**Battery crawler carrier with a swivelling flatbed**

**Who needs it**
- Landscapers and builders move heavy goods along paths too narrow or soft for a loader.
- One person drives it by radio, and turns the platform to unload sideways.

**Load**
- Payload 1,200 kg, including a 1,200 × 800 mm pallet.
- Customers' 50 mm square stakes at the corners. They must also enclose loads 1,000 mm wide.
- Lashing points: 4,900 N upward each. Stake sockets: 2,000 N outward at platform level.
- Loading height at most 800 mm.
- The platform locks lengthwise and crosswise. On level ground, one person turns it loaded with at most 200 N at its end.

**Travel**
- Passes a 950 mm opening with the platform lengthwise.
- 0.5 m/s on level ground. Climbs and holds on a 30 % slope, fully loaded.
- Turns on the spot, on soil and on paving.
- Brakes by itself if radio or supply fails.
- Ground clearance 60 mm.

**Energy and environment**
- 24 V battery supply, 4 kW of drive power, charged from 230 V.
- Short hauls with pauses; 45 minutes of unbroken loaded driving on the level.
- Rain, mud, and standing water 200 mm deep.
- Own mass at most 650 kg, for the plant trailer.

**Business**
- 150 a year; a middle-priced product.
- Made by a steel fabrication and machining shop. Tooling is limited to simple patterns and small forms. The shop stocks no rolled tread plate and has no hob for 30° splines.

**Design reasoning**

**What the brief means in forces**

I carry 575 kg of own mass in every load case, so the gross weight is 1,775 × 9.81 = 17.4 kN. I design for 20°, because a 30 % slope (17°) has steeper spots.

- Climbing, with 10 % rolling resistance: 17.4 × (0.342 + 0.094) = 7.6 kN, or 830 N m at each sprocket of 217.7 mm pitch radius.
- Holding on 20°: 650 N m a side.
- Landing on both front wheels: 8.7 kN each. With friction of 0.8, 7 kN sideways comes with it.

**1. Batteries set the hull's width**

Two 12 V, 115 Ah blocks side by side take 2 × 171 + 20 = 362 mm. With 12 mm of squeezed foam on each side, the hull is 386 mm wide inside. Tracks 180 mm wide stand at 600 mm centres.

A second pair of blocks would double the driving time, but adds 64 kg. That takes 575 kg to 639 and leaves 11 kg under the limit, so I keep one pair.

**2. Motors lie lengthwise**

Motor, brake and encoder are 277 mm long. Two end to end across the hull need 555 mm, 169 more than it has, even before gearboxes. The machine would then be about 970 mm wide and miss the opening. Lying lengthwise, each motor drives its sprocket through a 112:1 helical-bevel gearbox.

**3. Track drive and brakes**

| Per side | Needed | Given |
|---|---|---|
| Climbing 20° | 830 N m | 9.55 × 112 × 0.9 = 960 continuous |
| Turning, soil / dry concrete (estimates) | 1,010 / 1,280 | 1,540 for a minute |
| Holding on 20° | 650 | 11 × 112 = 1,230 |

The gearbox is rated 1,000 N m, with a peak of 2,000. The tracks slip at about 1,520 N m (0.8 × 17.4 kN / 2 × 0.2177 m), below that peak.

The 42CrMo4 shaft runs in two 30210 taper roller bearings. Its thinnest neck, 39 mm, sees 132 MPa of shear at 1,540 N m. Gearbox and bearing housing share one 110 mm bore in a 15 mm seat plate, bored after welding, so they line up without shims.

A failed supply applies the brakes at once. At 0.2 m/s the laden machine holds ½ × 1,775 × 0.2² = 36 J; at full speed it holds about 330 J. I estimate that some 60 J would tip it on 20° with the load's centre 400 mm above the deck. That makes 0.2 m/s too close, so the controllers hold it to 0.1 m/s from 10° upward, which leaves 9 J but doubles the time on a slope.

Goods packed evenly on a 144 mm pallet, 650 mm high in all, have their centre at (144 + 650) / 2 = 397 mm. A sign on the console therefore limits loads on slopes to that height.

**4. Front wheels must survive a landing**

The idler is a 410 mm wheel in ductile iron, with six ribbed spokes. A sand pattern is affordable for 300 wheels a year. Its fork slides on a 50 mm square bar inside a 60 × 4 tube, with 50 mm of travel set by an M16 screw.

At the tube's mouth the bar sees 120 MPa from the upward load and 96 from the sideways load, plus twist: about 240 MPa together. A 40 mm bar would pass 420 MPa and yield. An M24 bolt clamps the bar against the tube's inner wall after tensioning.

The fork arms see about 315 MPa when landing. S355 would leave a margin of only 1.1, so they are cut from 12 mm S500MC, which yields at 500 MPa, and welded with wire to match.

The 16 mm bridge between them is too weak. The sideways load acts at the ground, 245 mm under the axle, so one arm pushes up with 8.7 / 2 + 7 × 0.245 / 0.1 = 21.5 kN. At 0.22 m, that twists the bridge with 4.7 kN m. A freely twisting plate of 120 × 16 mm would see about 500 MPa of shear, and S355 yields at 205. A thicker bridge finds no room, with the idler 6 mm in front of it and the tensioning travel behind.

There is no recoil spring, so a stone caught in the track loads the fork directly. How hard isn't worked out yet; it decides whether a spring must be added.

**5. Rollers changed from outside**

Three rollers a side straddle the track's horns. Each axle sits in the side plate and in a blind boss on the hull, held by one long M16 bolt. The hull therefore stays closed when a roller is changed. A polyethylene strip carries the upper run.

**6. A ring instead of a post**

With 600 kg centred 400 mm out, the platform tips with 2.35 kN m. A plain 60 mm post in a bush 52 mm high would carry 45 kN at each edge. At friction 0.15 it needs about 410 N m, or 610 N at the platform's end: three times the limit.

A ball slewing ring of the same height spreads the moment over 280 mm. I estimate under 100 N m, or 150 N at the end, so no swivel motor is needed. A sprung 20 mm pin enters one of four notches. A 15 mm bridge plate carries the ring on ledges along the hull walls.

**7. Platform**

The deck is 1,330 × 800 mm of 3 mm S235, folded down 82 mm at its edges. The shop stocks no tread plate, so the turret press embosses the tread. Two 50 × 2.5 tubes carry the overhang. Spread evenly, the payload bends them to about 85 MPa, not counting the plate.

Each stake socket sits on an arm that slides out 250 mm. A cone-point screw fixes it in one of six countersinks. The screw heads stand 13 mm above the deck, beyond the ends of a 1,200 mm pallet. Loads longer than about 1,245 mm need packing.

**8. Water and wiring**

Apart from the bolted drive flanges, the hull is welded closed up to a sill 232 mm above ground, with one-way drains in the floor. Batteries sit 25 mm above the belly. The controllers and the contactor stand on an aluminium shelf that spreads the controllers' heat. Power runs from the batteries through a 250 A fuse, stop switch and contactor to the two controllers. Cables pass through trimmed windows in the bulkheads. Console leads have service loops, so console and end plate can be laid aside connected. The platform has no wiring.

**Making it**

- Hull, track frames, forks and deck: laser-cut and bent S235 and S355 (fork arms: S500MC) with sawn tube and bar, welded, then powder-coated.
- Covers and console: bent DC01 sheet.
- Sprockets: 20 mm wear plate, laser-cut, bore finished by milling.
- Rollers, axles, shafts, hubs, housings: turned, with bearing seats finished to fit. The gearbox spline is milled, for want of a 30° hob.
- Idlers: sand-cast, then bored.
- Bought: tracks, gearmotors, brakes, slewing ring, bearings, seals, batteries, controllers, radio, panel devices and load sign.

**Assembly and service**

1. Weld, bore the drive seats and roller seats in line, and coat.
2. Fit rollers, slide strips, and forks with their idlers.
3. Lower each gearmotor in from above; push the final drive into it from outside, with sealant on its flange and on the screws of both.
4. Fit hubs and sprockets, lay and tension the tracks, then close the access plates and tighten the clamp bolts.
5. Fit bridge, electrics shelf and batteries; wire them; add end plate and console.
6. Bolt on ring and deck, then lid, arms and covers. The covers slide out lengthwise with the deck in place.

**Check against the brief**

The model below still has the 16 mm fork bridge, which holds up its release.

| Target | Verdict |
|---|---|
| 1,200 kg payload | Missed; the fork's bridge would yield when the laden machine lands on its front wheels; a thicker bridge, its weld to the bar, and a layout of fork, bar and tube that makes room for it must be worked out before release; the fork arms have a margin of 1.6 and the bar about 1.4, both without any impact, whose load is still to be calculated |
| Pallet | Met: 1,212 mm between stakes |
| 1,000 mm loads | Met: 1,188 mm with arms out |
| Lashing 4,900 N | To be tested; 196 MPa in the loop's bar, but the pull also goes through welds and the 3 mm skirt |
| Stake socket 2,000 N | To be tested |
| Loading height 800 mm | Met: 713 over the screw heads |
| Locked lengthwise and crosswise | Met: four notches |
| Turning force 200 N | To be tested |
| 950 mm opening | Met: 830 over the lock's knob |
| 0.5 m/s on the level | Met: 0.61, at the motors' top speed of 3,000 rpm |
| 30 % slope | Met for continuous torque and brakes; a brake a fifth weak still holds 1.5 times the load |
| Turning on the spot | To be tested; soil and dry concrete both need more than the continuous 960 N m, so only within the one-minute peak |
| Braking on failure | To be tested; stability on slopes is the concern, as a tall enough load tips at any speed; the 650 mm on the sign rest on an estimate, and on a load that is centred and evenly packed |
| Clearance 60 mm | Met: 70 under the drains |
| 24 V, 4 kW, 230 V charging | Met: two 2 kW motors and a built-in charger |
| 45 minutes | To be tested; about an hour expected |
| Rain, mud, 200 mm of water | To be tested; the drive flanges have no gaskets and would leak if fitted dry, so they, their screws and the gearbox screws around them are set in liquid sealant, to be renewed whenever a drive comes off |
| 650 kg | To be tested by weighing; 500 is the present estimate, and 575 the cautious one for the load cases |
| Middle price | Not costed |

The brakes have no release on the outside. Towing needs the key, the handset and an intact safety chain. If the chain fails, the machine can't be towed, so a hand release still has to be designed.

design.py (build123d, millimetres) builds the pieces and their assembly, and ends with product, the parts list, where each made piece names the folder of its shop programs. Its other words: bodies: what moves as one, the first standing still; joins: how the copies of a body hold; joints: a tree, each at 0 in the pose drawn; stops: copies that meet at the end of a range; couples: gears, screws, belts and cables; rolls: how it runs on the floor; springs: their two ends; cables: drawn only; order: each copy with the way it comes from, and how far; show: about six seconds of the product at work; along: threaded on before the wire is fixed; carries: the load of its use; yearly: how many are made in a year; spec: the ratings, loads, sizes and flows of such a product; drives: what moves each axis; tools: tool points with their payload. Part 1 of 4:

FILE: design.py
"""Radio-controlled crawler carrier with a swivelling flatbed, 1,200 kg."""

import math
from collections import namedtuple

from build123d import *


UP = (Align.CENTER, Align.CENTER, Align.MIN)
DOWN = (Align.CENTER, Align.CENTER, Align.MAX)
CUT = Mode.SUBTRACT
SIDES = (1, -1)  # right, left

# Screws, by thread size
PITCH = {3: 0.5, 4: 0.7, 5: 0.8, 6: 1, 8: 1.25, 10: 1.5, 12: 1.75, 16: 2, 24: 3}
CLEAR = {3: 3.4, 4: 4.5, 5: 5.5, 6: 6.6, 8: 9, 10: 11, 12: 13.5, 16: 17.5, 24: 26}
TAP_DRILL = {3: 2.5, 4: 3.3, 5: 4.2, 6: 5, 8: 6.8, 10: 8.5, 12: 10.2, 16: 14, 24: 21}
HEXAGON = {8: (13, 5.3), 10: (16, 6.4), 12: (18, 7.5), 16: (24, 10), 24: (36, 15)}  # across flats, head height
CAP = {4: (7, 3), 5: (8.5, 4), 6: (10, 5), 8: (13, 6), 10: (16, 8)}  # head, key
BUTTON = {3: (5.7, 1.65, 2), 4: (7.6, 2.2, 2.5), 5: (9.5, 2.75, 3), 6: (10.5, 3.3, 4)}  # head, height, key
SUNK_HEAD = 11.2  # ISO 10642 M5
DOWEL, DOWEL_HOLE = (10, 35), 10.2  # ISO 2338, and the hole that slips over it
FINE = 1.5  # pitch of the fine threads
LEAD_IN = 1  # chamfer at the mouth of a milled bore
WELD_PLAY = 0.5  # on each side, where coated weldments go over each other

# Rubber track 180 x 72 x 43
TRACK_X, TRACK_W, TRACK_PITCH, LINKS = 300, 180, 72, 43
TEETH, WHEEL_R, CARCASS, LUG_H = 19, 205, 22, 18
PITCH_R = TEETH * TRACK_PITCH / (2 * math.pi)
SPAN = (LINKS - TEETH) * TRACK_PITCH / 2
AXLE_Z = WHEEL_R + CARCASS + LUG_H
IDLER_Y = -390
DRIVE_Y = IDLER_Y + SPAN  # the far end is driven
MIDDLE_Y = IDLER_Y + SPAN / 2
LUG_PLAN = [(14, -22), (29, -22), (37, -10), (53, -8), (63, 1), (89, 3), (89, 23), (56, 21), (47, 13), (14, 11)]
HORN_GAP, HORN_H = 30, 22
POCKET = (26, 42, 18)  # for the sprocket's teeth

# Hull
WALL_X, WALL_T, WALL_TOP = 193, 5, 562
WALL_OUT = WALL_X + WALL_T
FRONT_Y, REAR_Y = -547, 590
BELLY_Z, KNEE_Z, NOSE, SILL_Z = 72, 183, 70, 232  # the pan's nose rises behind the end plate to a sill
PAN_T, PAN_R, SHEET_T, SHEET_R = 4, 8, 3, 4
FLOOR_Z = BELLY_Z + PAN_T
DRAINS, DRAIN_D, LIMBER = [(0, -350), (0, -30), (0, 260)], 20, 10  # the limbers let water run to the drains
FLOOR_RIB, FLOOR_RIB_Y = (25, 8), (-150, 0, 150)  # height and thickness; from the batteries' middle
CRADLE, CRADLE_Y = (81, 6), 363
VENTS = [(x, 548) for x in range(-150, 151, 60)]  # for the batteries' gas and the drives' heat
HOOD_W, HOOD_REACH, HOOD_Z = 370, 22, (528, 562)
BULKHEAD_Y, BULKHEAD_LIP, SHELF_Z = (-107, 7), 30, 365
HAND_WINDOW, HAND_WINDOW_Z = (250, 190, 50), 235  # in each bulkhead: width, height, corner
CABLE_WINDOW, CABLE_WINDOW_Z, TRIM_T, TRIM_LIP = (240, 100, 40), 440, 1.5, 5  # above it, with a rubber trim on its edge
LEDGE = (30, 380, 15)
LUG, LUG_EDGE = (25, 30, 8), 9  # its thread lies so far from the welded edge
TOW_Z = 260
END_T, END_BOTTOM, END_TOP, END_W = 3, 220, 576, 2 * (WALL_OUT - WELD_PLAY)
END_SCREWS = [(s * (WALL_X - LUG_EDGE), z) for s in SIDES for z in (322, 547)]
SILL_SCREWS = [(s * 80, 246) for s in SIDES]  # behind the console
END_WINDOW = (310, 218, 429)  # width, height, middle
GASKET, GASKET_GAP = (15, 6), PAN_T  # foam strip behind the end plate, squeezed by a third
FOAM, FOAM_GAP = (12, 3), 2  # likewise under the covers and the console's roof
NOSE_Y, NOSE_T, NOSE_FLANGE, NOSE_BOTTOM = FRONT_Y + GASKET_GAP, 5, 30, 215  # the frame behind the end plate
NOSE_WINDOW = (352, 284, 396)  # the batteries pass through it
COVER_T, COVER_R, COVER_Z, COVER_HEM = 1.5, 6, 570, 372
COVER_X = WALL_OUT + COVER_T  # bent 1 wider, its legs spring in under their screws; drawn as screwed on
COVER_SCREWS = [(y, 530) for y in (-170, -40, 40, 570)]  # the cover is parted under the deck
COVER_EAVES = 10  # over the far wall

# Track frames
PLATE_X, PLATE_T, PLATE_TOP, PLATE_BOTTOM = 370, 6, 340, 76
PLATE_FRONT, PLATE_REAR = -495, 310
PLATE_OUT = PLATE_X + PLATE_T
FRAME_W = PLATE_X - WALL_OUT
FRAME_TOP_Z, FRAME_TOP_T, FRAME_TOP_Y, WEB_BOTTOM = 333, 3, (-120, 240), 170
WEB_Y, WEB_T = (-104, 4), 6
NUT_PLATE_Y, NUT_PLATE_T, NUT_PLATE_H = 120, 16, 90
SPANNER_WINDOW = (185, 250, 90, 130)  # y, z, length, height; lock nut and screw head lie in it over the whole travel
MUD_WINDOW = (-47, 250, 80, 130)  # likewise; the box between the webs is washed out through it
ACCESS_T, ACCESS_FRONT, ACCESS_BOTTOM, ACCESS_LIP = 3, -130, 125, 22  # its top is folded in over the side plate
ACCESS_SCREWS = [(-112, 255), (75, 185), (240, 240)]
SLIDE_BOLT_AT, SLIDE_BOLT, SLIDE_BOSS_D = (42, AXLE_Z), (24, 60), 45  # the large hexagon clamps the idler's slider
RAIL_W, RAIL_T, RAIL_L, POST, POST_WALL, POST_Y = 25, 8, 400, 20, 2, (-95, 190)
STRIP_W, STRIP_T, STRIP_WEAR, STRIP_RAMP, STRIP_SCREWS = 24, 10, 2, 45, (-170, 0, 170)
RAIL_Z = AXLE_Z + WHEEL_R - STRIP_T

# Taper roller bearings; angle and lean are those of the cup's raceway and the rollers, which meet at the apex, so far from a roller's middle
Taper = namedtuple("Taper", "bore outside width cone_w cup_w corner roller count angle lean apex reach")
DRIVE_BEARING = Taper(50, 90, 21.75, 20, 17, 1.5, 9.4, 20, 15.996, 14.12, -127.99, 143.474)  # 30210
IDLER_BEARING = Taper(30, 62, 17.25, 16, 14, 1, 7.5, 16, 13.856, 11.927, -100.123, 111.295)  # 30206
TIGHT_BORE, TIGHT_CUP, SLIP, GRIP = 0.015, 0.04, 0.02, 0.02  # seats N7 and P7; off a standing axle (g6), and onto a turning shaft (m6)

# Rollers and idlers
ROLLER_D, ROLLER_W, ROLLER_RIM, ROLLER_WAIST = 120, 120, 20, 68
ROLLER_Z = AXLE_Z - WHEEL_R + ROLLER_D / 2
ROLLER_Y = [MIDDLE_Y + k * 190 for k in (-1, 0, 1)]
ROLLER_BEARING, ROLLER_SEAL, IDLER_SEAL = (25, 52, 15), (35, 52, 7), (40, 62, 7)  # 6205; DIN 3760
ROLLER_BORE, IDLER_BORE = ROLLER_BEARING[1] - TIGHT_BORE, IDLER_BEARING.outside - TIGHT_CUP
CLIP_T, CLIP_SLOT, CLIP_DEPTH = 2, 2.15, 1.5  # DIN 472
BEARING_EDGE, SEAL_EDGE, END_PLAY, SLEEVE_PLAY = 8, 0.5, 0.1, 0.05  # the edges are from the hub's face
SPACER = (32, 26, ROLLER_W - 2 * (BEARING_EDGE + ROLLER_BEARING[2]))
ROLLER_CLIP_Z = SPACER[2] / 2 - END_PLAY
ROLLER_GAP, AXLE_BORE, AXLE_SEAT, ROLLER_WASHER = 2 * (PLATE_X - TRACK_X), 16.5, 10, (40, 17, 6)  # the hollow axle sits so deep in its boss
PULLER_THREAD = (20, 12)  # M20 x 1.5 in each end of the axle, clear of its bolt: size and depth
AXLE_L = AXLE_SEAT + ROLLER_GAP + PLATE_T - 2 * WELD_PLAY
BOSS_D, BOSS_L = 35, TRACK_X - ROLLER_GAP / 2 - WALL_OUT
IDLER_HUB_D, IDLER_HUB_W, IDLER_WEB, IDLER_RIM_W, IDLER_RIM_H = 86, 80, 10, 24, 15
IDLER_CLIP_Z, IDLER_THREAD = IDLER_HUB_W / 2 - BEARING_EDGE - IDLER_BEARING.width, (16, 26)  # thread size and depth
IDLER_SPACER = (38, 31, 2 * (IDLER_CLIP_Z + IDLER_BEARING.width - IDLER_BEARING.cone_w))
IDLER_SPOKES, IDLER_WINDOW_D, IDLER_WINDOW_R, DRAFT = 6, 100, 122, 2
IDLER_RIB_T, IDLER_RIB_ENDS, CAST_R = 12, ((36, 64), (196, 22)), 3  # a rib on both sides of each spoke: radius and overall height, in the hub and in the rim
FORK_GAP, FORK_T, FORK_H, FORK_L, FORK_BRIDGE_T = 88, 12, 120, 227, 16
FORK_NOSE_H, FORK_FLARE, FORK_BLEND = 60, (60, 195), 50  # the arm deepens toward the bridge: its depth at the axle, where the flare starts and ends, and its corners
IDLER_AXLE_L = FORK_GAP - 2 * WELD_PLAY  # short, so that its bolts clamp sleeves, cones and spacer between the arms
SOCKET, TUBE_WALL, TENSION = 60, 4, 50  # the tension socket's size and the idler's travel
SLIDER, SLIDER_L, SLIDER_CHAMFER = 50, 229, 4  # bright square bar; the bore of 60 x 60 x 4 tube to EN 10219 is 50.6 at the least
SOCKET_SHIFT = (SOCKET - SLIDER) / 2 - TUBE_WALL  # outward, so that the slide bolt clamps the slider on the inner wall in line with the track
SOCKET_FACE = TRACK_X + SOCKET_SHIFT + SOCKET / 2
FORK_END = IDLER_Y + FORK_L
SLIDER_END, SOCKET_Y = FORK_END + SLIDER_L, FORK_END + TENSION
SLIDE_HOLE, SLIDE_BOSS_L = (25, SLIDE_BOLT_AT[0] - SOCKET_Y), PLATE_X - SOCKET_FACE  # in the socket's outer wall: size, and place along it
TENSION_SCREW_L = 100

# Final drive, by distance from the hull's middle
SEAT_Y, SEAT_TOP, SEAT_R, SEAT_T, SEAT_FACE_D, SEAT_FACING = 355, 365, 40, 15, 206, 1
SEAT_IN, SEAT_OUT = WALL_X + SEAT_FACING, WALL_X + SEAT_T - SEAT_FACING
PILOT_D, PILOT_PLAY, FLANGE_D, FLANGE_T, FLANGE_PCD = 110, 0.06, 160, 14, 140
HOUSING_X = (200, 273)
CUP_BORE, CUP_BACKS = DRIVE_BEARING.outside - TIGHT_CUP, (219, 239)
CONE_BACKS = (CUP_BACKS[0] - DRIVE_BEARING.width, CUP_BACKS[1] + DRIVE_BEARING.width)
SEAL = (60, 95, 10)
SHAFT_X, SHAFT_THREAD_X, SHAFT_NUT = (100, 349), (184, 199), (70, 11)
Spline = namedtuple("Spline", "module teeth angle shift root shaft hub low high")  # the profile's shift is in mm; diameters: the shaft's root, and its and the hub's flanks from and to
GEAR_SPLINE = Spline(2, 21, 30, 0.4, 39.2, (40.3, 44.6), (41, 45), SHAFT_X[0], 150)  # DIN 5480 W 45 x 2 x 30 x 21 with a full-radius root, in the gearbox's N 45 x 2 x 30 x 21
HUB_SPLINE = Spline(1.5, 31, 25, 0, 42.75, (42.75, 49.5), (43.5, 50), 312, SHAFT_X[1])  # the maker's own, on shaft and hub
BACKLASH = 0.1
Neck = namedtuple("Neck", "d low high")  # behind each spline, where its cutter runs out; the sides rise at 45 degrees
GEAR_NECK, HUB_NECK, NECK_R = Neck(39, 153, 178), Neck(42.5, 295, 309), 4
SPROCKET_T, TOOTH_H, SPROCKET_PCD, SPROCKET_BOSS, SPOKE_W = 20, 16, 108, 148, 20
HUB_X, HUB_D, HUB_FLANGE_D = (275, 350), 76, 136
UNDERCUT_R, UNDERCUT = 1, 0.3  # where the ground seats meet the seal's collar
UNDERCUT_X = (CONE_BACKS[1] - UNDERCUT_R, HUB_X[0] + UNDERCUT_R)
RETAINER_D, RETAINER_T, RETAINER_SCREW, RETAINER_THREAD = 68, 8, 13, (10, 22)
RATIO, MOTOR_X, GEARBOX_NOSE, GEARBOX_R = 112, 90, 150, 105
GEAR_FLANGE_D, GEAR_FLANGE_T, GEAR_PCD, GEAR_SPIGOT = 204, 20, 184, 5
MOTOR_L, MOTOR_D, MOTOR_FLANGE, MOTOR_PCD, MOTOR_SHAFT, MOTOR_TAIL = 205, 128, 130, 145, 22, 19
PHASE_X, PHASE_BACK, PHASE_RISE, SIGNAL_AT = (-24, 0, 24), 150, 100, (-12, 74, 190)
BRAKE_D, BRAKE_L, BRAKE_PCD, BRAKE_DISC, BRAKE_HUB, BRAKE_THREAD = 128, 48.4, 112, (100, 9), (34, 20), (6, 14)
ENCODER_D, ENCODER_L, ENCODER_EAR, ENCODER_HUB = 48, 24, 31, 14
MOTOR_Y = DRIVE_Y - GEARBOX_NOSE
BRAKE_Y = MOTOR_Y - MOTOR_L
ENCODER_Y = BRAKE_Y - BRAKE_L

# Turntable
BRIDGE_W, BRIDGE_T, BRIDGE_HOLE, REGISTER = 380, 15, 280, 2
BRIDGE_TOP = COVER_Z - FOAM_GAP
BRIDGE_Z = BRIDGE_TOP - BRIDGE_T
LEDGE_Z = BRIDGE_Z - LEDGE[2]
BRIDGE_SCREWS = [(s * 176, y) for s in SIDES for y in (-165, -120, 120, 165)]
COUNTERBORE = (18, 10)
RING_OD, RING_ID, RING_BALLS, RING_H, RING_STEP = 350, 210, 280, 42, 10
RING_OUTER_PCD, RING_INNER_PCD, RING_BOLTS = 324, 238, 12
REGISTER_D = RING_OD + 0.1
RING_Z = BRIDGE_TOP - REGISTER
INDEX_OD, INDEX_ID, INDEX_T, NOTCH_W, NOTCH_R = 390, 286, 15, 16.5, 175
INDEX_Z = RING_Z + RING_H
RISER_OD, RISER_ID, RISER_T, RISER_PILOT = 266, 196, 17, 6
RISER_Z = INDEX_Z + RING_STEP
HUB_PLATE, DOWEL_RISE = (300, 390, 12), 10

# Deck
DECK_L, DECK_W, DECK_Z, DECK_T, DECK_R, SKIRT = 1330, 800, 700, 3, 3, 82
UNDER_Z, SKIRT_Z = DECK_Z - DECK_T, DECK_Z - SKIRT
CORNER_X, CORNER_Y, NOTCH_CORNER = 594, 333, 10  # the notches for the sockets; they and the skirts' reliefs have round inside corners
RELIEF_X, RELIEF_H, RELIEF_SLOPE = (268, 471), 24, 9
EYE = [(-50, -5, 2), (50, -5, 2), (50, 16, 14), (0, 56, 45), (-50, 16, 14)]  # the opening for the lock, from the skirt's edge
LID_D, LID_GAP, LID_T = 396, 2, 4
BEAM, BEAM_WALL, BEAM_Y = 50, 2.5, 173
LID_SCREWS = [(a * 100, b * (BEAM_Y - BEAM / 2 - LUG_EDGE)) for a in SIDES for b in SIDES]
LID_RIB_X, LID_RIB_T = (-145, -57, 57, 145), 4  # clear of the deck bolts
GUIDE, CORNER_H, ARM, ARM_WALL, ARM_TRAVEL = 60, 85, 50, 2.5, 250
GUIDE_X = DECK_L / 2 - DECK_T - GUIDE / 2
ARM_Y, ARM_STEP, ARM_HOLE, ARM_SINK = 16, 50, 4, 7.5  # its inner end, and the countersunk holes that the clamp screw's cone enters
ARM_L = DECK_W / 2 - GUIDE - ARM_Y
ARM_Z = UNDER_Z - GUIDE + TUBE_WALL + ARM / 2
PLUG, PLUG_T, STOP_SLOT = ARM - 2, 12, 11  # the arm's tail, and the slot for its stop screw
PLUG_Y = ARM_Y - PLUG_T / 2
STOP_SLOT_L = PLUG_Y + ARM_TRAVEL + CAP[6][0] / 2
SOCKET_FLOOR_T, SOCKET_DRAIN, STAKE_HOLE = 3, 20, (10, 71)  # for a stake's spring button: size, and depth under the rim
STUD_Y, STUD_D, STUD_T = 318, 16, 6
CLAMP_SCREW_L, CLAMP_POINT, CLAMP_HEAD = 20, 3, (5, 5)  # DIN 7984 M8: the low head's height and key
CLAMP_SCREW_Z = ARM_Z + ARM / 2 + CLAMP_SCREW_L - CLAMP_POINT + (8 - ARM_SINK) / 2
STUDS, STUD_HOLE = [(a * GUIDE_X, b * STUD_Y) for a in SIDES for b in SIDES], STUD_D + 2 * WELD_PLAY
ARM_HOLES = [STUD_Y - ARM_Y - out for out in range(0, ARM_TRAVEL + 1, ARM_STEP)]
LOOP_W, LOOP_BAR, LOOP_T, LOOP_Z = 70, 12, 12, 579
LOOP_H, LOOP_X, LOOP_Y = UNDER_Z - GUIDE - LOOP_Z, (-512, -225, 225, 512), (250, -250)
RIB_T = 3
RIB_X = [x + side * (LOOP_W + RIB_T) / 2 for x, side in zip(LOOP_X, 2 * SIDES)]  # each backs two loops
LENTIL, LENTIL_H, LENTIL_STEP = (23, 5), 1.2, 20.5  # the tread of rolled checker plate is embossed

# Deck lock
LOCK_Z, LOCK_TRAVEL, PIN_D, ROD_D = 620, 24, 20, 12
PIN_TIP, PIN_SHOULDER, ROD_END, ROD_THREAD = 177, 306, 403, 13  # from the swivel's axis
PIN_FLATS, PIN_FLAT_L, PIN_BORE = 16, 19, 20.5
BUSH_FACE, BUSH_D, BUSH_HEAD, BUSH_TAIL_D, BUSH_BORE, BUSH_SLOT = 401, 58, 22, 36, 13, (5, 20)
BUSH_L = BUSH_FACE - PIN_SHOULDER - LOCK_TRAVEL
SPRING_D, SPRING_WIRE, SPRING_COILS, SPRING_L, SPRING_FREE, SPRING_BORE = 16, 1.5, 14, 59, 78, 17
CROSS_PIN = (4, 30)
CROSS_PIN_AT = BUSH_FACE - BUSH_SLOT[1] + CROSS_PIN[0] / 2
KNOB_D, KNOB_L, KNOB_THREAD, RELIEF = 38, 26, (10, 16), (7.7, 3)  # the relief is behind the rod's thread
LOCK_GUIDE_Y, LOCK_GUIDE_T, LOCK_BRACKET_T = BEAM_Y + BEAM / 2, 12, 6

# Console
CONSOLE_W, CONSOLE_T, CONSOLE_R, CONSOLE_Y = 348, 2, 2, -638
CREASE_Z, FACE_L, FACE_LEAN, CHIN_Z, CONSOLE_BOTTOM = 425, 152, 18, 283, 220
END_Y = FRONT_Y - END_T
FACE = Plane((0, CONSOLE_Y, CREASE_Z), (1, 0, 0), (0, -math.cos(math.radians(FACE_LEAN)), math.sin(math.radians(FACE_LEAN))))
BROW = FACE.from_local_coords((0, FACE_L))
CONSOLE_LINE = [(END_Y, BROW.Z), (BROW.Y, BROW.Z), (CONSOLE_Y, CREASE_Z), (CONSOLE_Y, CHIN_Z), (END_Y - 1.5, CONSOLE_BOTTOM)]
CONSOLE_SCREWS, CONSOLE_RAIL = [(END_Y - 12, 300), (END_Y - 12, 515)], (24, 5)  # the rails' depth and thickness
RAIL_PLAY = 0.2  # on each side; the rails are welded on against a gauge of the console, and their faces stay bare
RAIL_X, ROOF_Z = CONSOLE_W / 2 - CONSOLE_T - RAIL_PLAY - CONSOLE_RAIL[1], BROW.Z - CONSOLE_T
CUP_OVAL, CUP_T, CUP_DEPTH, CUP_DRAFT, CUP_R = (51, 62, 44), 1.5, 20, 20, 3.5  # half width, half height, end radius
CUP_FLOOR, CUP_THINNING = -CONSOLE_T - CUP_DEPTH + CUP_T, 0.02  # drawing thins the floor
LAMP_AT, STOP_AT, KEY_AT, HOURS_AT, METER_AT, START_AT = (-105, 76), (105, 76), (0, 114), (19, 81), (0, 50), (0, 18)
LAMP_D, STOP_STEM, KEY_D, START_D = 40, 22, 22, 16
LENS_FLUTES, FLUTE_D, FLUTE_Z = (-12, -6, 0, 6, 12), 4, 18
STOP_SCREWS, STOP_STUD_X, STOP_DEPTH = [(-34, 11), (34, -11)], 18, 110
STOP_BODY, STOP_BLOCK = (58, 56, 70), (22, 14, 30)  # the block on top holds its auxiliary contact
STOP_BLOCK_Y = (STOP_BODY[1] + STOP_BLOCK[1]) / 2
METER_BODY, METER_SCREWS, HOURS_BODY = (46, 24, 37), (-33, 33), (45, 18, 27)
METER_WINDOW, METER_RIM = (44, 20), (48, 23, 1)
CAM_LOCK_Z, CAM_LOCK_D, CAM_LOCK_FLAT, CAM_LOCK_L, CAM_L, CAM_T = 338, 19, 16, 20, 35, 2
LOAD_SIGN, LOAD_SIGN_AT = (110, 70, 1), (95, 354)  # beside the cam lock
KEEPER_Y, KEEPER_Z, KEEPER_LAP = CONSOLE_Y + CAM_LOCK_L - 2 * WELD_PLAY - END_T, 290, 20

# Electrics
BATTERY, BATTERY_POST, POST_H = (171, 330, 220), 135, 22
BATTERY_GAP, TIE_Y, TRAY_T, TRAY_RIM = 20, (-90, 90), 10, 16
BATTERY_X = (BATTERY[0] + BATTERY_GAP) / 2
PAD, PAD_Z = (100, 50, 18), 150  # foam, squeezed by a third; it takes up the batteries' tolerance
PAD_GAP = WALL_X - BATTERY_X - BATTERY[0] / 2
BATTERY_Y, BATTERY_Z = BULKHEAD_Y[0] - PAD_GAP - BATTERY[1] / 2, FLOOR_Z + FLOOR_RIB[0]
BATTERY_TOP = BATTERY_Z + BATTERY[2]
CLAMP = (64, 220, 6)
CLAMP_TOP = BATTERY_TOP + CLAMP[2]
FUSE_AT, FUSE_HOLES, FUSE_STUD, FUSE_H = (14, 0), [(0, -52), (0, 52)], 32, 38  # both fuses are on the battery clamp
CHARGE_FUSE_AT, CHARGE_FUSE_HOLES, CHARGE_FUSE_STUD, CHARGE_FUSE_H = (-18, 0), [(0, -26), (0, 26)], 9, 30
SHELF_W, SHELF_Y, SHELF_T = 2 * WALL_X - 3, (200, 520), 6  # in the far bay, under the far cover
SHELF_TOP = SHELF_Z + SHELF_T
SHELF_SCREWS = [(s * (WALL_X - LUG_EDGE), y) for s in SIDES for y in (215, 500)]
CONTROLLER, CONTROLLER_Y, CONTROLLER_HOLES = (104, 130, 50), 432, [(a * 44, b * 74) for a in SIDES for b in SIDES]
BUS_X, BUS_Y, OUTPUT_Y, STUD_H = 28, (52, 32, 12), -50, 76
CONTACTOR_AT, CONTACTOR_HOLES, CONTACTOR_STUD = (135, 272), [(0, -43), (0, 43)], 18
STUD_THREAD, STUD_FUSE, STUD_FUSE_X, STUD_FUSE_Z, STUD_EYE_T = (8, 14), (30, 16, 16), -27, -4, 1.5  # a fuse holder is screwed onto the end of each of its studs
TILT_AT, TILT, TILT_HOLES = (-145, 262), (36, 44, 22), [(0, -28), (0, 28)]
FOOT_T = 5  # under the screws of the electric units
BOARD, BOARD_AT, BOARD_LIFT = (160, 130, 1.6), (-20, 272), 10
BOARD_HOLES = [(x, s * 59) for x in (-74, 0, 74) for s in SIDES]
PLUGS = {"left brake": (-58, -52), "lamp": (-36, -52), "start": (-24, -52), "meter": (-12, -52), "key": (15, -52), "hours": (31, -52), "stop": (44, -52), "right brake": (60, -52),
         "left": (-48, 52), "charger": (-24, 52), "alarm": (-12, 52), "radio": (26, 52), "right": (56, 52), "rescue": (14, 39), "tilt": (-69, -10), "supply": (68, -22), "coil": (68, 22)}
CHARGER_AT, CHARGER, CHARGER_HOLES = (-75, 475), (170, 110, 60), [(a * 96, b * 40) for a in SIDES for b in SIDES]
RECEIVER_AT, RECEIVER, RECEIVER_HOLES = (112, 475), (90, 90, 40), [(-55, 0), (55, 0)]
PANEL_Z = 386  # the row of fittings in the far wall
INLET_AT, RESCUE_AT, ALARM_AT, AERIAL_AT = [(x, PANEL_Z) for x in (-130, -60, 0, 135)]
INLET_D, RESCUE_D, ALARM_D, AERIAL_D = 25, 20, 22, 12
EARTH_AT, EARTH_COLLAR, EARTH_WASHER, EARTH_LUG = (535, 395), (7.5, 1), (11, 6.4, 0.7), (12, 6.4, 0.8)  # on the left wall


# ---------------------------------------------------------------- sketches and features


def outline(points, plane=Plane.XY):
    """A polygon; a third number rounds that corner."""
    with BuildSketch(plane) as sketch:
        Polygon(*[p[:2] for p in points], align=None)
        for p in points:
            if len(p) > 2:
                fillet(sketch.vertices().sort_by_distance(p[:2])[0], p[2])
    return sketch.sketch


def half_section(points):
    """Radius and height of a turned piece; a third number chamfers that corner."""
    corners = []
    for before, p, after in zip(points[-1:] + points, points, points[1:] + points):
        here = Vector(p[:2])
        corners += [here + (Vector(q[:2]) - here).normalized() * p[2] for q in (before, after)] if len(p) > 2 else [here]
    return outline([(c.X, c.Y) for c in corners], Plane.XZ)


def beside(line, gap):
    """The line that runs at this gap to the left of a line of straights."""
    points = [Vector(p) for p in line]
    lefts = [Vector(0, 0, 1).cross(b - a).normalized() for a, b in zip(points, points[1:])]
    moved = [p + (m + n) * (gap / (1 + m.dot(n))) for p, m, n in zip(points, lefts[:1] + lefts, lefts + lefts[-1:])]
    return [(p.X, p.Y) for p in moved]


def folded(line, thickness, radius, plane=Plane.YZ):
    """The section of a bent sheet whose outside follows a line that turns left."""
    inner = beside(line, thickness)
    return outline([line[0], *[(*p, radius + thickness) for p in line[1:-1]], line[-1], inner[-1], *[(*p, radius) for p in inner[-2:0:-1]], inner[0]], plane)


def square_tube(size, wall):
    with BuildSketch() as section:
        RectangleRounded(size, size, 2 * wall)
        RectangleRounded(size - 2 * wall, size - 2 * wall, wall, mode=CUT)
    return section.sketch


def oval(grow=0, plane=Plane.XY):
    """The console's recess: four arcs."""
    a, b, r = (size + grow for size in CUP_OVAL)
    flank = (a * a + (b - r) ** 2 - r * r) / (2 * (a - r))
    x, y = (flank - a) * r / (flank - r), (b - r) * flank / (flank - r)
    with BuildSketch(plane) as sketch:
        with BuildLine():
            for s in SIDES:
                ThreePointArc((s * x, -s * y), (s * a, 0), (s * x, s * y))
                ThreePointArc((s * x, s * y), (0, s * b), (-s * x, s * y))
        make_face()
    return sketch.sketch


def spline_base(spline):
    """The radius of the involutes' base circle."""
    return spline.module * spline.teeth / 2 * math.cos(math.radians(spline.angle))


def spline_half(spline, r, hub=False):
    """Half the angle that a tooth of the shaft, or the space for it in the hub, takes at this radius."""
    angle, slope = math.radians(spline.angle), math.acos(spline_base(spline) / r)
    thickness = spline.module * math.pi / 2 + 2 * spline.shift * math.tan(angle) - (0 if hub else BACKLASH)
    return math.degrees(thickness / (spline.module * spline.teeth) + math.tan(angle) - angle - math.tan(slope) + slope)


def spline_flank(spline, hub=False):
    """Radius and half angle at a flank's foot, middle and tip."""
    foot, tip = (d / 2 for d in (spline.hub if hub else spline.shaft))
    return [(r, spline_half(spline, r, hub)) for r in (foot, (foot + tip) / 2, tip)]


def polar(r, angle):
    return r * math.cos(math.radians(angle)), r * math.sin(math.radians(angle))


def spline_section(spline, z, hub=False):
    flank, step = spline_flank(spline, hub), 360 / spline.teeth
    (start, foot), _, (tip, crest) = flank
    root = start if hub else spline.root / 2
    with BuildSketch(Plane.XY.offset(z)) as section:
        with BuildLine():
            for turn in (k * step for k in range(spline.teeth)):
                for s in SIDES:
                    ThreePointArc(*[polar(r, turn + s * half) for r, half in flank])
                ThreePointArc(*[polar(tip, turn + a) for a in (-crest, 0, crest)])
                ThreePointArc(polar(start, turn + foot), polar(root, turn + step / 2), polar(start, turn + step - foot))
        make_face()
    return section.sketch


def circle_of(pcd, count, start=0):
    return [polar(pcd / 2, start + 360 * k / count) for k in range(count)]


def holes(d, places):
    """Round holes in the open sketch."""
    with Locations(*places):
        Circle(d / 2, mode=CUT)


def sink(d, depth, places):
    """Holes in the open part, down from each place."""
    with Locations(*places):
        Cylinder(d / 2, depth, align=DOWN, mode=CUT)


def tap(d, depth, places):
    """Blind threads in the open part, drilled three pitches deeper."""
    sink(d, depth, places)
    sink(TAP_DRILL[d], depth + 3 * PITCH[d], places)


def countersink(places, deeper=0):
    """For M5, in the open part."""
    with Locations(*places):
        Cone(CLEAR[5] / 2, SUNK_HEAD / 2 + deeper, (SUNK_HEAD - CLEAR[5]) / 2 + deeper, align=DOWN, mode=CUT)


def lifted(places, z):
    return [(x, y, z) for x, y in places]


def hexagon(across, z=0):
    with BuildSketch(Plane.XY.offset(z)) as sketch:
        RegularPolygon(across / 2, 6, major_radius=False)
    return sketch.sketch


def facing(at, z_dir, x_dir):
    return Plane(at, x_dir, z_dir).location


def outward(side, x, y, z):
    """On that side of the hull: z points away from it, y up."""
    return facing((side * x, y, z), (side, 0, 0), (0, side, 0))


def upright(side, x, thickness, y=0, z=0):
    """A plate that stands lengthwise, its inner face at x; it is drawn in y and z."""
    return facing((x if side > 0 else -x - thickness, y, z), (1, 0, 0), (0, 1, 0))


def forward(x, y, z):
    """z points to the console's end, y up."""
    return facing((x, y, z), (0, -1, 0), (1, 0, 0))


def rearward(x, y, z):
    return facing((x, y, z), (0, 1, 0), (-1, 0, 0))


def on_face(at, z=0):
    return FACE.location * Pos(*at, z)


FLIP = Rot(180, 0, 0)
FLANGE_HOLES = circle_of(FLANGE_PCD, 8, 22.5)
GEAR_HOLES = circle_of(GEAR_PCD, 8, 22.5)
SPROCKET_HOLES = circle_of(SPROCKET_PCD, 6)
RETAINER_HOLES = [(s * RETAINER_SCREW, 0) for s in SIDES]
MOTOR_HOLES = circle_of(MOTOR_PCD, 4, 45)
BRAKE_HOLES = circle_of(BRAKE_PCD, 3, -90)
ENCODER_HOLES = [(s * ENCODER_EAR, 0) for s in SIDES]
CONTACTOR_STUDS = [(0, s * CONTACTOR_STUD) for s in SIDES]
OUTER_HOLES = circle_of(RING_OUTER_PCD, RING_BOLTS, 15)
INNER_HOLES = circle_of(RING_INNER_PCD, RING_BOLTS, 15)
OUTER_DOWELS, INNER_DOWELS = circle_of(RING_OUTER_PCD, 2, 30), circle_of(RING_INNER_PCD, 2)


def about(at, places):
    return [(at[0] + x, at[1] + y) for x, y in places]


CONTROLLER_SCREWS = [p for s in SIDES for p in about((s * MOTOR_X, CONTROLLER_Y), CONTROLLER_HOLES)]
UNIT_SCREWS = CONTROLLER_SCREWS + about(CONTACTOR_AT, CONTACTOR_HOLES) + about(TILT_AT, TILT_HOLES)
FUSE_SCREWS = about(FUSE_AT, FUSE_HOLES) + about(CHARGE_FUSE_AT, CHARGE_FUSE_HOLES)
WALL_SCREWS = about(CHARGER_AT, CHARGER_HOLES) + about(RECEIVER_AT, RECEIVER_HOLES)

# ---------------------------------------------------------------- hull

LEDGE_HOLES = [(x - WALL_X + LEDGE[0] / 2, y) for x, y in BRIDGE_SCREWS if x > 0]
NOSE_HOLES = [(x, NOSE_Y, z) for x, z in END_SCREWS + SILL_SCREWS]
SEAT_MIDDLE = (DRIVE_Y, AXLE_Z)

# The outsides of the bent sheets
PAN_LINE = [(FRONT_Y, SILL_Z), (FRONT_Y, KNEE_Z), (FRONT_Y + NOSE, BELLY_Z), (REAR_Y - NOSE, BELLY_Z), (REAR_Y, KNEE_Z), (REAR_Y, COVER_Z)]
BULKHEAD_LINE = [(BULKHEAD_LIP, LEDGE_Z), (0, LEDGE_Z), (0, FLOOR_Z)]
COVER_LINE = [(s * COVER_X, z) for s in SIDES for z in (COVER_HEM, COVER_Z + COVER_T)[::s]]
NOSE_LINE = [(NOSE_Y + NOSE_FLANGE, COVER_Z - FOAM_GAP), (NOSE_Y, COVER_Z - FOAM_GAP), (NOSE_Y, NOSE_BOTTOM)]
HOOD_LINE = [(REAR_Y + HOOD_REACH, HOOD_Z[0]), (REAR_Y + HOOD_REACH, HOOD_Z[1]), (REAR_Y, HOOD_Z[1])]
KEEPER_LINE = [(KEEPER_Y, CAM_LOCK_Z - CAM_L + KEEPER_LAP), (KEEPER_Y, KEEPER_Z), (END_Y, KEEPER_Z)]


def make_hull_side():
    """The drive seat fills its far lower corner."""
    bend = PAN_R + PAN_T
    with BuildPart() as side:
        with BuildSketch():
            add(outline([(FRONT_Y, WALL_TOP), (FRONT_Y, KNEE_Z, bend), (FRONT_Y + NOSE, BELLY_Z, bend), (SEAT_Y, BELLY_Z), (SEAT_Y, SEAT_TOP, SEAT_R), (REAR_Y, SEAT_TOP), (REAR_Y, WALL_TOP)]))
            holes(5, COVER_SCREWS)
        extrude(amount=WALL_T)
    return side.part


def make_hull_pan():
    """Nose, floor and far wall in one."""
    with BuildPart() as pan:
        extrude(folded(PAN_LINE, PAN_T, PAN_R), WALL_X, both=True)
        chamfer(pan.edges().filter_by(Axis.Y).group_by(Axis.Z)[-1], 2)
        sink(DRAIN_D, PAN_T, lifted(DRAINS, FLOOR_Z))
        with BuildSketch(Plane.XZ.offset(-REAR_Y)):
            for at, d in ((INLET_AT, INLET_D), (RESCUE_AT, RESCUE_D), (ALARM_AT, ALARM_D), (AERIAL_AT, AERIAL_D)):
                with Locations(at):
                    Circle(d / 2 + 0.2)
            with Locations(*WALL_SCREWS):
                Circle(CLEAR[4] / 2)
            with Locations(*VENTS):
                SlotOverall(45, 6)
        extrude(amount=PAN_T, mode=CUT)
    return pan.part


def make_vent_hood():
    """Keeps the rain out of the vents."""
    with BuildPart() as hood:
        extrude(folded(HOOD_LINE, SHEET_T, SHEET_R), HOOD_W / 2, both=True)
    return hood.part


def make_hull_bulkhead():
    """From the floor up to the ledges, so that the two carry the turntable's side loads down to the track frames' webs."""
    with BuildPart() as bulkhead:
        extrude(folded(BULKHEAD_LINE, SHEET_T, SHEET_R), WALL_X, both=True)
        with BuildSketch(Plane.XZ):
            for window, z in ((HAND_WINDOW, HAND_WINDOW_Z), (CABLE_WINDOW, CABLE_WINDOW_Z)):
                with Locations((0, z)):
                    RectangleRounded(*window)
            with Locations((0, FLOOR_Z)):
                Circle(LIMBER)
        extrude(amount=-SHEET_T, mode=CUT)
    return bulkhead.part


def rib(half, height, thickness):
    """It stands on y = 0; water passes its lower corners."""
    with BuildPart() as part:
        extrude(outline([(LIMBER - half, 0), (half - LIMBER, 0), (half, LIMBER), (half, height), (-half, height), (-half, LIMBER)]), thickness)
    return part.part


def make_floor_rib():
    """Stiffens the belly, and holds the batteries clear of it."""
    return rib(WALL_X, *FLOOR_RIB)


def make_drive_cradle():
    """Ties the two drive seats together. A gearmotor rests on it while its spigot is entered."""
    return rib(WALL_X, *CRADLE)


def make_drive_seat():
    """Welded to wall, pan and cradle; then faced on both sides and bored. Gearbox and housing sit in the one bore."""
    bend = PAN_R + PAN_T
    with BuildPart() as seat:
        with BuildSketch():
            add(outline([(SEAT_Y, BELLY_Z), (REAR_Y - NOSE, BELLY_Z, bend), (REAR_Y, KNEE_Z, bend), (REAR_Y, SEAT_TOP), (SEAT_Y, SEAT_TOP, SEAT_R)]))
            holes(PILOT_D, [SEAT_MIDDLE])
            holes(10, about(SEAT_MIDDLE, FLANGE_HOLES))
            holes(CLEAR[10], about(SEAT_MIDDLE, GEAR_HOLES))
        extrude(amount=SEAT_T)
        sink(SEAT_FACE_D, SEAT_FACING, [(*SEAT_MIDDLE, z) for z in (SEAT_FACING, SEAT_T)])
        chamfer([e for e in seat.edges().filter_by(GeomType.CIRCLE) if abs(e.radius - PILOT_D / 2) < 0.01], LEAD_IN)
    return seat.part


def make_ledge():
    with BuildPart() as ledge:
        Box(*LEDGE, align=DOWN)
        sink(10, LEDGE[2], LEDGE_HOLES)
    return ledge.part


def tapped_lug(d):
    """Welded on by its edge at +x."""
    with BuildPart() as lug:
        with BuildSketch():
            add(outline([(LUG_EDGE, s * LUG[1] / 2) for s in SIDES] + [(LUG_EDGE - LUG[0], -s * LUG[1] / 2, 8) for s in SIDES]))
            holes(d, [(0, 0)])
        extrude(amount=LUG[2])
    return lug.part


def make_shelf_lug():
    return tapped_lug(6)


def make_battery_tray():
    """A spine between the batteries, and a rim at their near ends; the pads press them against both."""
    spine, side, end = BATTERY_GAP / 2, BATTERY_X + BATTERY[0] / 2, -BATTERY[1] / 2
    half = [(spine, -end - 5, 5), (spine, end, 4), (side, end, 4), (side, end - TRAY_RIM, 4)]
    with BuildPart() as tray:
        with BuildSketch():
            add(outline([*half, *[(-x, y, r) for x, y, r in half[::-1]]]))
            holes(8, [(0, y) for y in TIE_Y])
        extrude(amount=TRAY_T)
    return tray.part


def cover_half(low, high):
    """It slides out lengthwise from under the deck."""
    with BuildPart() as cover:
        extrude(folded(COVER_LINE, COVER_T, COVER_R, Plane.XZ.offset(-high)), high - low)
        sink(RING_OD + 4, COVER_T, [(0, 0, COVER_Z + COVER_T)])
        sink(CLEAR[5], COVER_T, [outward(s, COVER_X, y, z) for s in SIDES for y, z in COVER_SCREWS if low < y < high])
    return cover.part


def make_cover():
    return cover_half(FRONT_Y, -WELD_PLAY)


def make_far_cover():
    return cover_half(WELD_PLAY, REAR_Y + COVER_EAVES)


def make_nose_frame():
    """Backs the end plate's seal and takes its screws; its flange carries the seal under the cover."""
    with BuildPart() as frame:
        extrude(folded(NOSE_LINE, NOSE_T, NOSE_T), WALL_X, both=True)
        with BuildSketch(Plane.XZ.offset(-NOSE_Y)):
            with Locations((0, NOSE_WINDOW[2])):
                RectangleRounded(*NOSE_WINDOW[:2], 5)
            with Locations(*END_SCREWS, *SILL_SCREWS):
                Circle(3)
        extrude(amount=-NOSE_T, mode=CUT)
    return frame.part


def make_end_plate():
    """Closes the battery bay. It bears on the walls' edges and laps over the sill."""
    with BuildPart() as plate:
        with BuildSketch():
            add(outline([(s * END_W / 2, *corner) for s in SIDES for corner in ((END_BOTTOM, 3), (END_TOP, 10))[::s]]))
            with Locations((0, END_WINDOW[2])):
                RectangleRounded(*END_WINDOW[:2], 15, mode=CUT)
            holes(CLEAR[6], END_SCREWS + SILL_SCREWS)
        extrude(amount=END_T)
    return plate.part


# ---------------------------------------------------------------- track frames


def make_side_plate():
    with BuildPart() as plate:
        with BuildSketch():
            add(outline([(PLATE_FRONT, PLATE_TOP, 50), (PLATE_FRONT, 112, 45), (-200, PLATE_BOTTOM, 200), (PLATE_REAR - 15, PLATE_BOTTOM, 10), (PLATE_REAR - 15, PLATE_TOP)]))
            holes(2 * (WHEEL_R + TOOTH_H + 4), [(DRIVE_Y, AXLE_Z)])  # lets the sprocket pass
            for y, z, length, height in (SPANNER_WINDOW, MUD_WINDOW):
                with Locations((y, z)):
                    RectangleRounded(length, height, 15, mode=CUT)
            holes(CLEAR[SLIDE_BOLT[0]], [SLIDE_BOLT_AT])
            holes(ROLLER_BEARING[0], [(y, ROLLER_Z) for y in ROLLER_Y])
            holes(8, ACCESS_SCREWS)
        extrude(amount=PLATE_T)
    return plate.part


def access_line(side):
    """The outside of an access plate, in x and z."""
    face, top = PLATE_OUT + ACCESS_T, PLATE_TOP + SHEET_R + ACCESS_T
    return [(side * x, z) for x, z in ((face, ACCESS_BOTTOM), (face, top), (face - ACCESS_LIP, top))][::side]


def access_plate(side):
    top = PLATE_TOP + SHEET_R + ACCESS_T
    with BuildPart() as plate:
        extrude(folded(access_line(side), ACCESS_T, SHEET_R, Plane.XZ.offset(-PLATE_REAR)), PLATE_REAR - ACCESS_FRONT)
        with BuildSketch(Plane.YZ):
            add(outline([(ACCESS_FRONT, top), (ACCESS_FRONT, 180, 20), (35, ACCESS_BOTTOM, 40), (PLATE_REAR, ACCESS_BOTTOM, 15), (PLATE_REAR, top)]))
            holes(CLEAR[8], ACCESS_SCREWS)
            holes(CLEAR[SLIDE_BOLT[0]], [SLIDE_BOLT_AT])
        extrude(amount=side * (PLATE_OUT + ACCESS_T), mode=Mode.INTERSECT)
    return plate.part


def make_access_plate():
    return access_plate(1)


def make_left_access_plate():
    return access_plate(-1)

def web_outline(bottom):
    """Between hull and side plate, about the idler's axis."""
    inner, outer, top = WALL_OUT - TRACK_X, PLATE_X - TRACK_X, FRAME_TOP_Z - AXLE_Z
    return outline([(inner, bottom), (outer, bottom), (outer, top), (inner, top)])


def make_frame_web():
    with BuildPart() as web:
        with BuildSketch():
            add(web_outline(WEB_BOTTOM - AXLE_Z))
            with Locations((SOCKET_SHIFT, 0.2)):  # the socket lies on the opening's floor
                RectangleRounded(SOCKET + 0.4, SOCKET + 0.4, 2 * TUBE_WALL, mode=CUT)
        extrude(amount=WEB_T)
    return web.part


def make_nut_plate():
    with BuildPart() as plate:
        with BuildSketch():
            with Locations(((WALL_OUT + PLATE_X) / 2 - TRACK_X, 0)):
                Rectangle(FRAME_W, NUT_PLATE_H)
            holes(16, [(0, 0)])
        extrude(amount=NUT_PLATE_T)
    return plate.part


def make_frame_top():
    with BuildPart() as top:
        Box(FRAME_W, FRAME_TOP_Y[1] - FRAME_TOP_Y[0], FRAME_TOP_T, align=UP)
    return top.part


def make_tension_socket():
    with BuildPart() as socket:
        extrude(square_tube(SOCKET, TUBE_WALL), NUT_PLATE_Y - SOCKET_Y)
        sink(SLIDE_HOLE[0], TUBE_WALL, [outward(1, SOCKET / 2, 0, SLIDE_HOLE[1])])
    return socket.part


def make_slide_boss():
    """Between socket and side plate; it takes the bolt that clamps the slider."""
    return sleeve(SLIDE_BOSS_D, SLIDE_BOLT[0], SLIDE_BOSS_L)


def make_roller_boss():
    """Seats a roller's axle and takes its bolt, so that the hull stays closed and the roller is changed from outside."""
    seat, floor = ROLLER_BEARING[0] / 2, BOSS_L - AXLE_SEAT
    with BuildPart() as boss:
        revolve(half_section([(8, 0), (BOSS_D / 2, 0), (BOSS_D / 2, BOSS_L), (seat, BOSS_L, 0.5), (seat, floor), (8, floor)]), Axis.Z)
    return boss.part


def make_rail_post():
    with BuildPart() as post:
        extrude(square_tube(POST, POST_WALL), RAIL_Z - RAIL_T - FRAME_TOP_Z - FRAME_TOP_T)
    return post.part


def make_slide_rail():
    with BuildPart() as rail:
        Box(RAIL_W, RAIL_L, RAIL_T, align=DOWN)
        sink(5, RAIL_T, [(0, y) for y in STRIP_SCREWS])
    return rail.part


def make_slide_strip():
    ramp = STRIP_T * math.tan(math.radians(STRIP_RAMP))
    with BuildPart() as strip:
        extrude(outline([(-RAIL_L / 2, 0), (RAIL_L / 2, 0), (RAIL_L / 2 - ramp, STRIP_T), (ramp - RAIL_L / 2, STRIP_T)], Plane.YZ), STRIP_W / 2, both=True)
        sink(CLEAR[5], STRIP_T, [(0, y, STRIP_T) for y in STRIP_SCREWS])
        countersink([(0, y, STRIP_T) for y in STRIP_SCREWS], STRIP_WEAR)
    return strip.part


def make_fork_arm():
    edge = [(0, FORK_NOSE_H / 2), (FORK_FLARE[0], FORK_NOSE_H / 2, FORK_BLEND), (FORK_FLARE[1], FORK_H / 2, FORK_BLEND), (FORK_L, FORK_H / 2)]
    with BuildPart() as arm:
        with BuildSketch():
            add(outline([*[(x, -y, *r) for x, y, *r in edge], *edge[::-1]]))
            Circle(FORK_NOSE_H / 2)
            holes(CLEAR[16], [(0, 0)])
        extrude(amount=FORK_T)
    return arm.part


def make_fork_bridge():
    with BuildPart() as bridge:
        Box(FORK_GAP, FORK_H, FORK_BRIDGE_T, align=UP)
    return bridge.part


def make_slider():
    """Its chamfers clear the socket's corners. An idler that lands with the whole laden weight bends it to 240 MPa."""
    with BuildPart() as slider:
        Box(SLIDER, SLIDER, SLIDER_L, align=UP)
        chamfer(slider.edges().filter_by(Axis.Z), SLIDER_CHAMFER)
    return slider.part


# ---------------------------------------------------------------- wheels


def clip_places(shoulder):
    """The middles of a wheel's two circlip grooves; the bearings' outer rings stop against the clips."""
    return [s * (shoulder - CLIP_SLOT / 2) for s in SIDES]


def clip_grooves(outside, shoulder):
    """In the open part."""
    with Locations(*[(0, 0, z) for z in clip_places(shoulder)]):
        Cylinder(outside / 2 + CLIP_DEPTH, CLIP_SLOT, mode=CUT)


def make_roller():
    bore, rim, waist, half = ROLLER_BORE / 2, ROLLER_D / 2, ROLLER_WAIST / 2, ROLLER_W / 2
    inner = half - ROLLER_RIM
    with BuildPart() as roller:
        revolve(half_section([(bore, -half, 1), (rim, -half, 2), (rim, -inner), (waist, -inner), (waist, inner), (rim, inner), (rim, half, 2), (bore, half, 1)]), Axis.Z)
        clip_grooves(ROLLER_BEARING[1], ROLLER_CLIP_Z)
    return roller.part


def seal_sleeve(seal, axle_d, length):
    """The seal's lip runs on it."""
    bore, track = (axle_d + SLEEVE_PLAY) / 2, seal[0] / 2
    with BuildPart() as part:
        revolve(half_section([(bore, 0, 0.5), (track, 0, LEAD_IN), (track, length, LEAD_IN), (bore, length, 0.5)]), Axis.Z)
    return part.part


def make_roller_sleeve():
    return seal_sleeve(ROLLER_SEAL, ROLLER_BEARING[0], (ROLLER_GAP - ROLLER_W) / 2 + BEARING_EDGE)


def make_idler_sleeve():
    return seal_sleeve(IDLER_SEAL, IDLER_BEARING.bore, (FORK_GAP - IDLER_HUB_W) / 2 + BEARING_EDGE)


def make_roller_spacer():
    return sleeve(*SPACER)


def make_idler_spacer():
    """Between the cones; it is faced to suit them, so that the clamped bearings keep 0.05 of end play."""
    return sleeve(*IDLER_SPACER)


def plain_axle(d, length):
    """It stands still, so the bearings slide on."""
    r = (d - SLIP) / 2
    return half_section([(0, -length / 2), (r, -length / 2, LEAD_IN), (r, length / 2, LEAD_IN), (0, length / 2)])


def make_roller_axle():
    """It goes in either way round, with anti-seize paste, and is drawn by a puller in its thread."""
    with BuildPart() as part:
        revolve(plain_axle(ROLLER_BEARING[0], AXLE_L), Axis.Z)
        Cylinder(AXLE_BORE / 2, AXLE_L, mode=CUT)
        size, depth = PULLER_THREAD
        for d, deep in ((size, depth), (size - FINE, depth + 3 * FINE)):
            sink(d, deep, [turn * along(AXLE_L / 2) for turn in (Pos(), FLIP)])
    return part.part


def make_idler_axle():
    with BuildPart() as part:
        revolve(plain_axle(IDLER_BEARING.bore, IDLER_AXLE_L), Axis.Z)
        tap(*IDLER_THREAD, [turn * along(IDLER_AXLE_L / 2) for turn in (Pos(), FLIP)])
    return part.part


def idler_casting(hub_w):
    """Hub, ribbed web and rim, drafted from the middle plane; ductile iron EN-GJS-500-7, which yields from 320 MPa.

    Steering with the whole laden weight on the two idlers puts 7 kN sideways on a rim, and 180 MPa in its ribs.
    """
    slope, hub, web, rim = math.tan(math.radians(DRAFT)), IDLER_HUB_D / 2, IDLER_WEB / 2, IDLER_RIM_W / 2
    half = [(0, hub_w / 2), (hub - slope * (hub_w / 2 - web), hub_w / 2), (hub, web), (WHEEL_R - IDLER_RIM_H, web), (WHEEL_R - IDLER_RIM_H + slope * (rim - web), rim, 2), (WHEEL_R - slope * rim, rim, CAST_R)]

    def rib_section(r, height):
        foot, crest = IDLER_RIB_T / 2 + slope * web, IDLER_RIB_T / 2 - slope * (height / 2 - web)
        return outline([(s * u, s * v, *corner) for s in SIDES for u, v, *corner in ((foot, 0), (crest, height / 2, CAST_R), (-crest, height / 2, CAST_R))], Plane.YZ.offset(r))

    with BuildPart() as spoke_rib:
        loft([rib_section(*end) for end in IDLER_RIB_ENDS], ruled=True)
    with BuildPart() as wheel:
        revolve(outline([*half, (WHEEL_R, 0), *[(p[0], -p[1], *p[2:]) for p in half[::-1]]], Plane.XZ), Axis.Z)
        with PolarLocations(0, IDLER_SPOKES, 180 / IDLER_SPOKES):
            add(spoke_rib.part)
        floors = [e for face in wheel.faces().filter_by(Plane.XY) if abs(abs(face.center().Z) - web) < 0.01 for e in face.edges()]
        middles = [(e, e @ 0.5) for e in wheel.edges() if e.geom_type != GeomType.CIRCLE]
        on_hub = [e for e, p in middles if web < abs(p.Z) < hub_w / 2 - 5 and math.hypot(p.X, p.Y) < hub + 0.01]  # where the ribs meet it
        fillet(floors + on_hub, CAST_R)
        for turn in (Pos(), FLIP):
            with Locations(*[Pos(at) * turn for at in circle_of(2 * IDLER_WINDOW_R, IDLER_SPOKES)]):
                Cone(IDLER_WINDOW_D / 2, IDLER_WINDOW_D / 2 + slope * IDLER_WEB, IDLER_WEB, align=UP, mode=CUT)
    return wheel.part


def make_idler():
    bore = IDLER_BORE / 2
    with BuildPart() as idler:
        add(idler_casting(IDLER_HUB_W))
        Cylinder(bore, IDLER_HUB_W, mode=CUT)
        chamfer([e for e in idler.edges().filter_by(GeomType.CIRCLE) if abs(e.radius - bore) < 0.01], LEAD_IN)
        clip_grooves(IDLER_BEARING.outside, IDLER_CLIP_Z)
    return idler.part


def make_sprocket():
    tip = WHEEL_R + TOOTH_H
    with BuildSketch() as windows:
        Circle(WHEEL_R - 21)
        Circle(SPROCKET_BOSS / 2, mode=CUT)
        with PolarLocations(0, 3):
            Rectangle(2 * WHEEL_R, SPOKE_W, mode=CUT)
        fillet(windows.vertices(), 14)
    with BuildPart() as sprocket:
        with BuildSketch():
            Circle(WHEEL_R)
            with PolarLocations(0, TEETH, -90):
                add(outline([(WHEEL_R - 4, -21), (tip, -9, 6), (tip, 9, 6), (WHEEL_R - 4, 21)]))
            add(windows.sketch, mode=CUT)
            holes(HUB_D, [(0, 0)])
            holes(CLEAR[12], SPROCKET_HOLES)
        extrude(amount=SPROCKET_T)
        Cone(HUB_D / 2 + LEAD_IN, HUB_D / 2, LEAD_IN, align=UP, mode=CUT)
    return sprocket.part


# ---------------------------------------------------------------- final drive; z is the distance from the hull's middle


def make_drive_housing():
    (low, high), seat, barrel = HOUSING_X, CUP_BORE / 2, (PILOT_D - PILOT_PLAY) / 2
    top, shoulder = SEAT_OUT + FLANGE_T, high - SEAL[2]
    with BuildPart() as housing:
        revolve(half_section([(seat, low, 1), (barrel, low, 1), (barrel, SEAT_OUT), (FLANGE_D / 2, SEAT_OUT, 1), (FLANGE_D / 2, top, 1), (PILOT_D / 2, top), (PILOT_D / 2, high, 1),
                              (SEAL[1] / 2, high, 1), (SEAL[1] / 2, shoulder), (seat, shoulder, 1), (seat, CUP_BACKS[1]), (seat - 4, CUP_BACKS[1]), (seat - 4, CUP_BACKS[0]), (seat, CUP_BACKS[0])]), Axis.Z)
        sink(CLEAR[10], FLANGE_T, lifted(FLANGE_HOLES, top))
    return housing.part


def drive_shaft_blank():
    """Turned, before its necks are sunk and its splines cut."""
    (low, high), seat, collar = SHAFT_X, DRIVE_BEARING.bore / 2, SEAL[0] / 2
    gear, hub = (spline.shaft[1] / 2 for spline in (GEAR_SPLINE, HUB_SPLINE))
    with BuildPart() as shaft:
        revolve(half_section([(0, low), (gear, low, 1), (gear, GEAR_NECK.high), (seat, GEAR_NECK.high),
                              (seat, SHAFT_THREAD_X[1]), (seat + GRIP / 2, SHAFT_THREAD_X[1] + 1), (seat + GRIP / 2, CONE_BACKS[1]), (collar, CONE_BACKS[1], 1.5), (collar, HUB_X[0], 0.5),
                              (seat - SLIP / 2, HUB_X[0]), (seat - SLIP / 2, HUB_NECK.high - 1), (hub, HUB_NECK.high), (hub, high, 1), (0, high)]), Axis.Z)
    return shaft.part


def make_drive_shaft():
    """The gearbox's spline has play on its flanks and no pilot, so that it works as a coupling.

    The peak torque presses its flanks with 50 MPa, and shears the neck behind it with 130.
    """
    clear = SEAL[0] / 2
    with BuildPart() as shaft:
        add(drive_shaft_blank())
        for d, low, high in (GEAR_NECK, HUB_NECK):
            rise = clear - d / 2
            revolve(outline([(clear, low - rise), (clear, high + rise), (d / 2, high, NECK_R), (d / 2, low, NECK_R)], Plane.XZ), Axis.Z, mode=CUT)
        with Locations(*map(along, UNDERCUT_X)):
            Torus(DRIVE_BEARING.bore / 2 - UNDERCUT + UNDERCUT_R, UNDERCUT_R, mode=CUT)
        for spline, neck in ((GEAR_SPLINE, GEAR_NECK), (HUB_SPLINE, HUB_NECK)):
            low, high = toothed(spline, neck)
            with BuildSketch(Plane.XY.offset(low)) as gaps:
                Circle(clear)
                add(spline_section(spline, 0), mode=CUT)
            extrude(gaps.sketch, high - low, mode=CUT)
        tap(*RETAINER_THREAD, lifted(RETAINER_HOLES, SHAFT_X[1]))
    return shaft.part


def toothed(spline, neck):
    """From the shaft's end to the floor of the neck."""
    return min(spline.low, neck.high - NECK_R / 2), max(spline.high, neck.low + NECK_R / 2)


def keyway(bore, width, rise, low, high):
    """A bore with its keyway at +y, in the open part."""
    with BuildSketch(Plane.XY.offset(low)) as section:
        Circle(bore / 2)
        Rectangle(width, bore / 2 + rise, align=(Align.CENTER, Align.MIN))
    extrude(section.sketch, high - low, mode=CUT)


def sprocket_hub_blank():
    """Turned, before its spline is broached; the plain bore is piloted on the shaft."""
    (low, high), bore, minor, barrel, face = HUB_X, DRIVE_BEARING.bore / 2, HUB_SPLINE.hub[0] / 2, HUB_D / 2 - 0.03, TRACK_X - SPROCKET_T / 2
    with BuildPart() as hub:
        revolve(half_section([(bore, low, 1), (HUB_FLANGE_D / 2, low, 1), (HUB_FLANGE_D / 2, face, 1), (barrel, face), (barrel, high, 1),
                              (minor, high), (minor, HUB_SPLINE.low, 1), (bore, HUB_SPLINE.low)]), Axis.Z)
    return hub.part


def make_sprocket_hub():
    (low, high), face = HUB_X, TRACK_X - SPROCKET_T / 2
    with BuildPart() as hub:
        add(sprocket_hub_blank())
        extrude(spline_section(HUB_SPLINE, HUB_SPLINE.low, hub=True), high - HUB_SPLINE.low, mode=CUT)
        sink(12, face - low, lifted(SPROCKET_HOLES, face))
    return hub.part


def make_retainer():
    with BuildPart() as retainer:
        with BuildSketch():
            Circle(RETAINER_D / 2)
            holes(CLEAR[10], RETAINER_HOLES)
        extrude(amount=RETAINER_T)
    return retainer.part
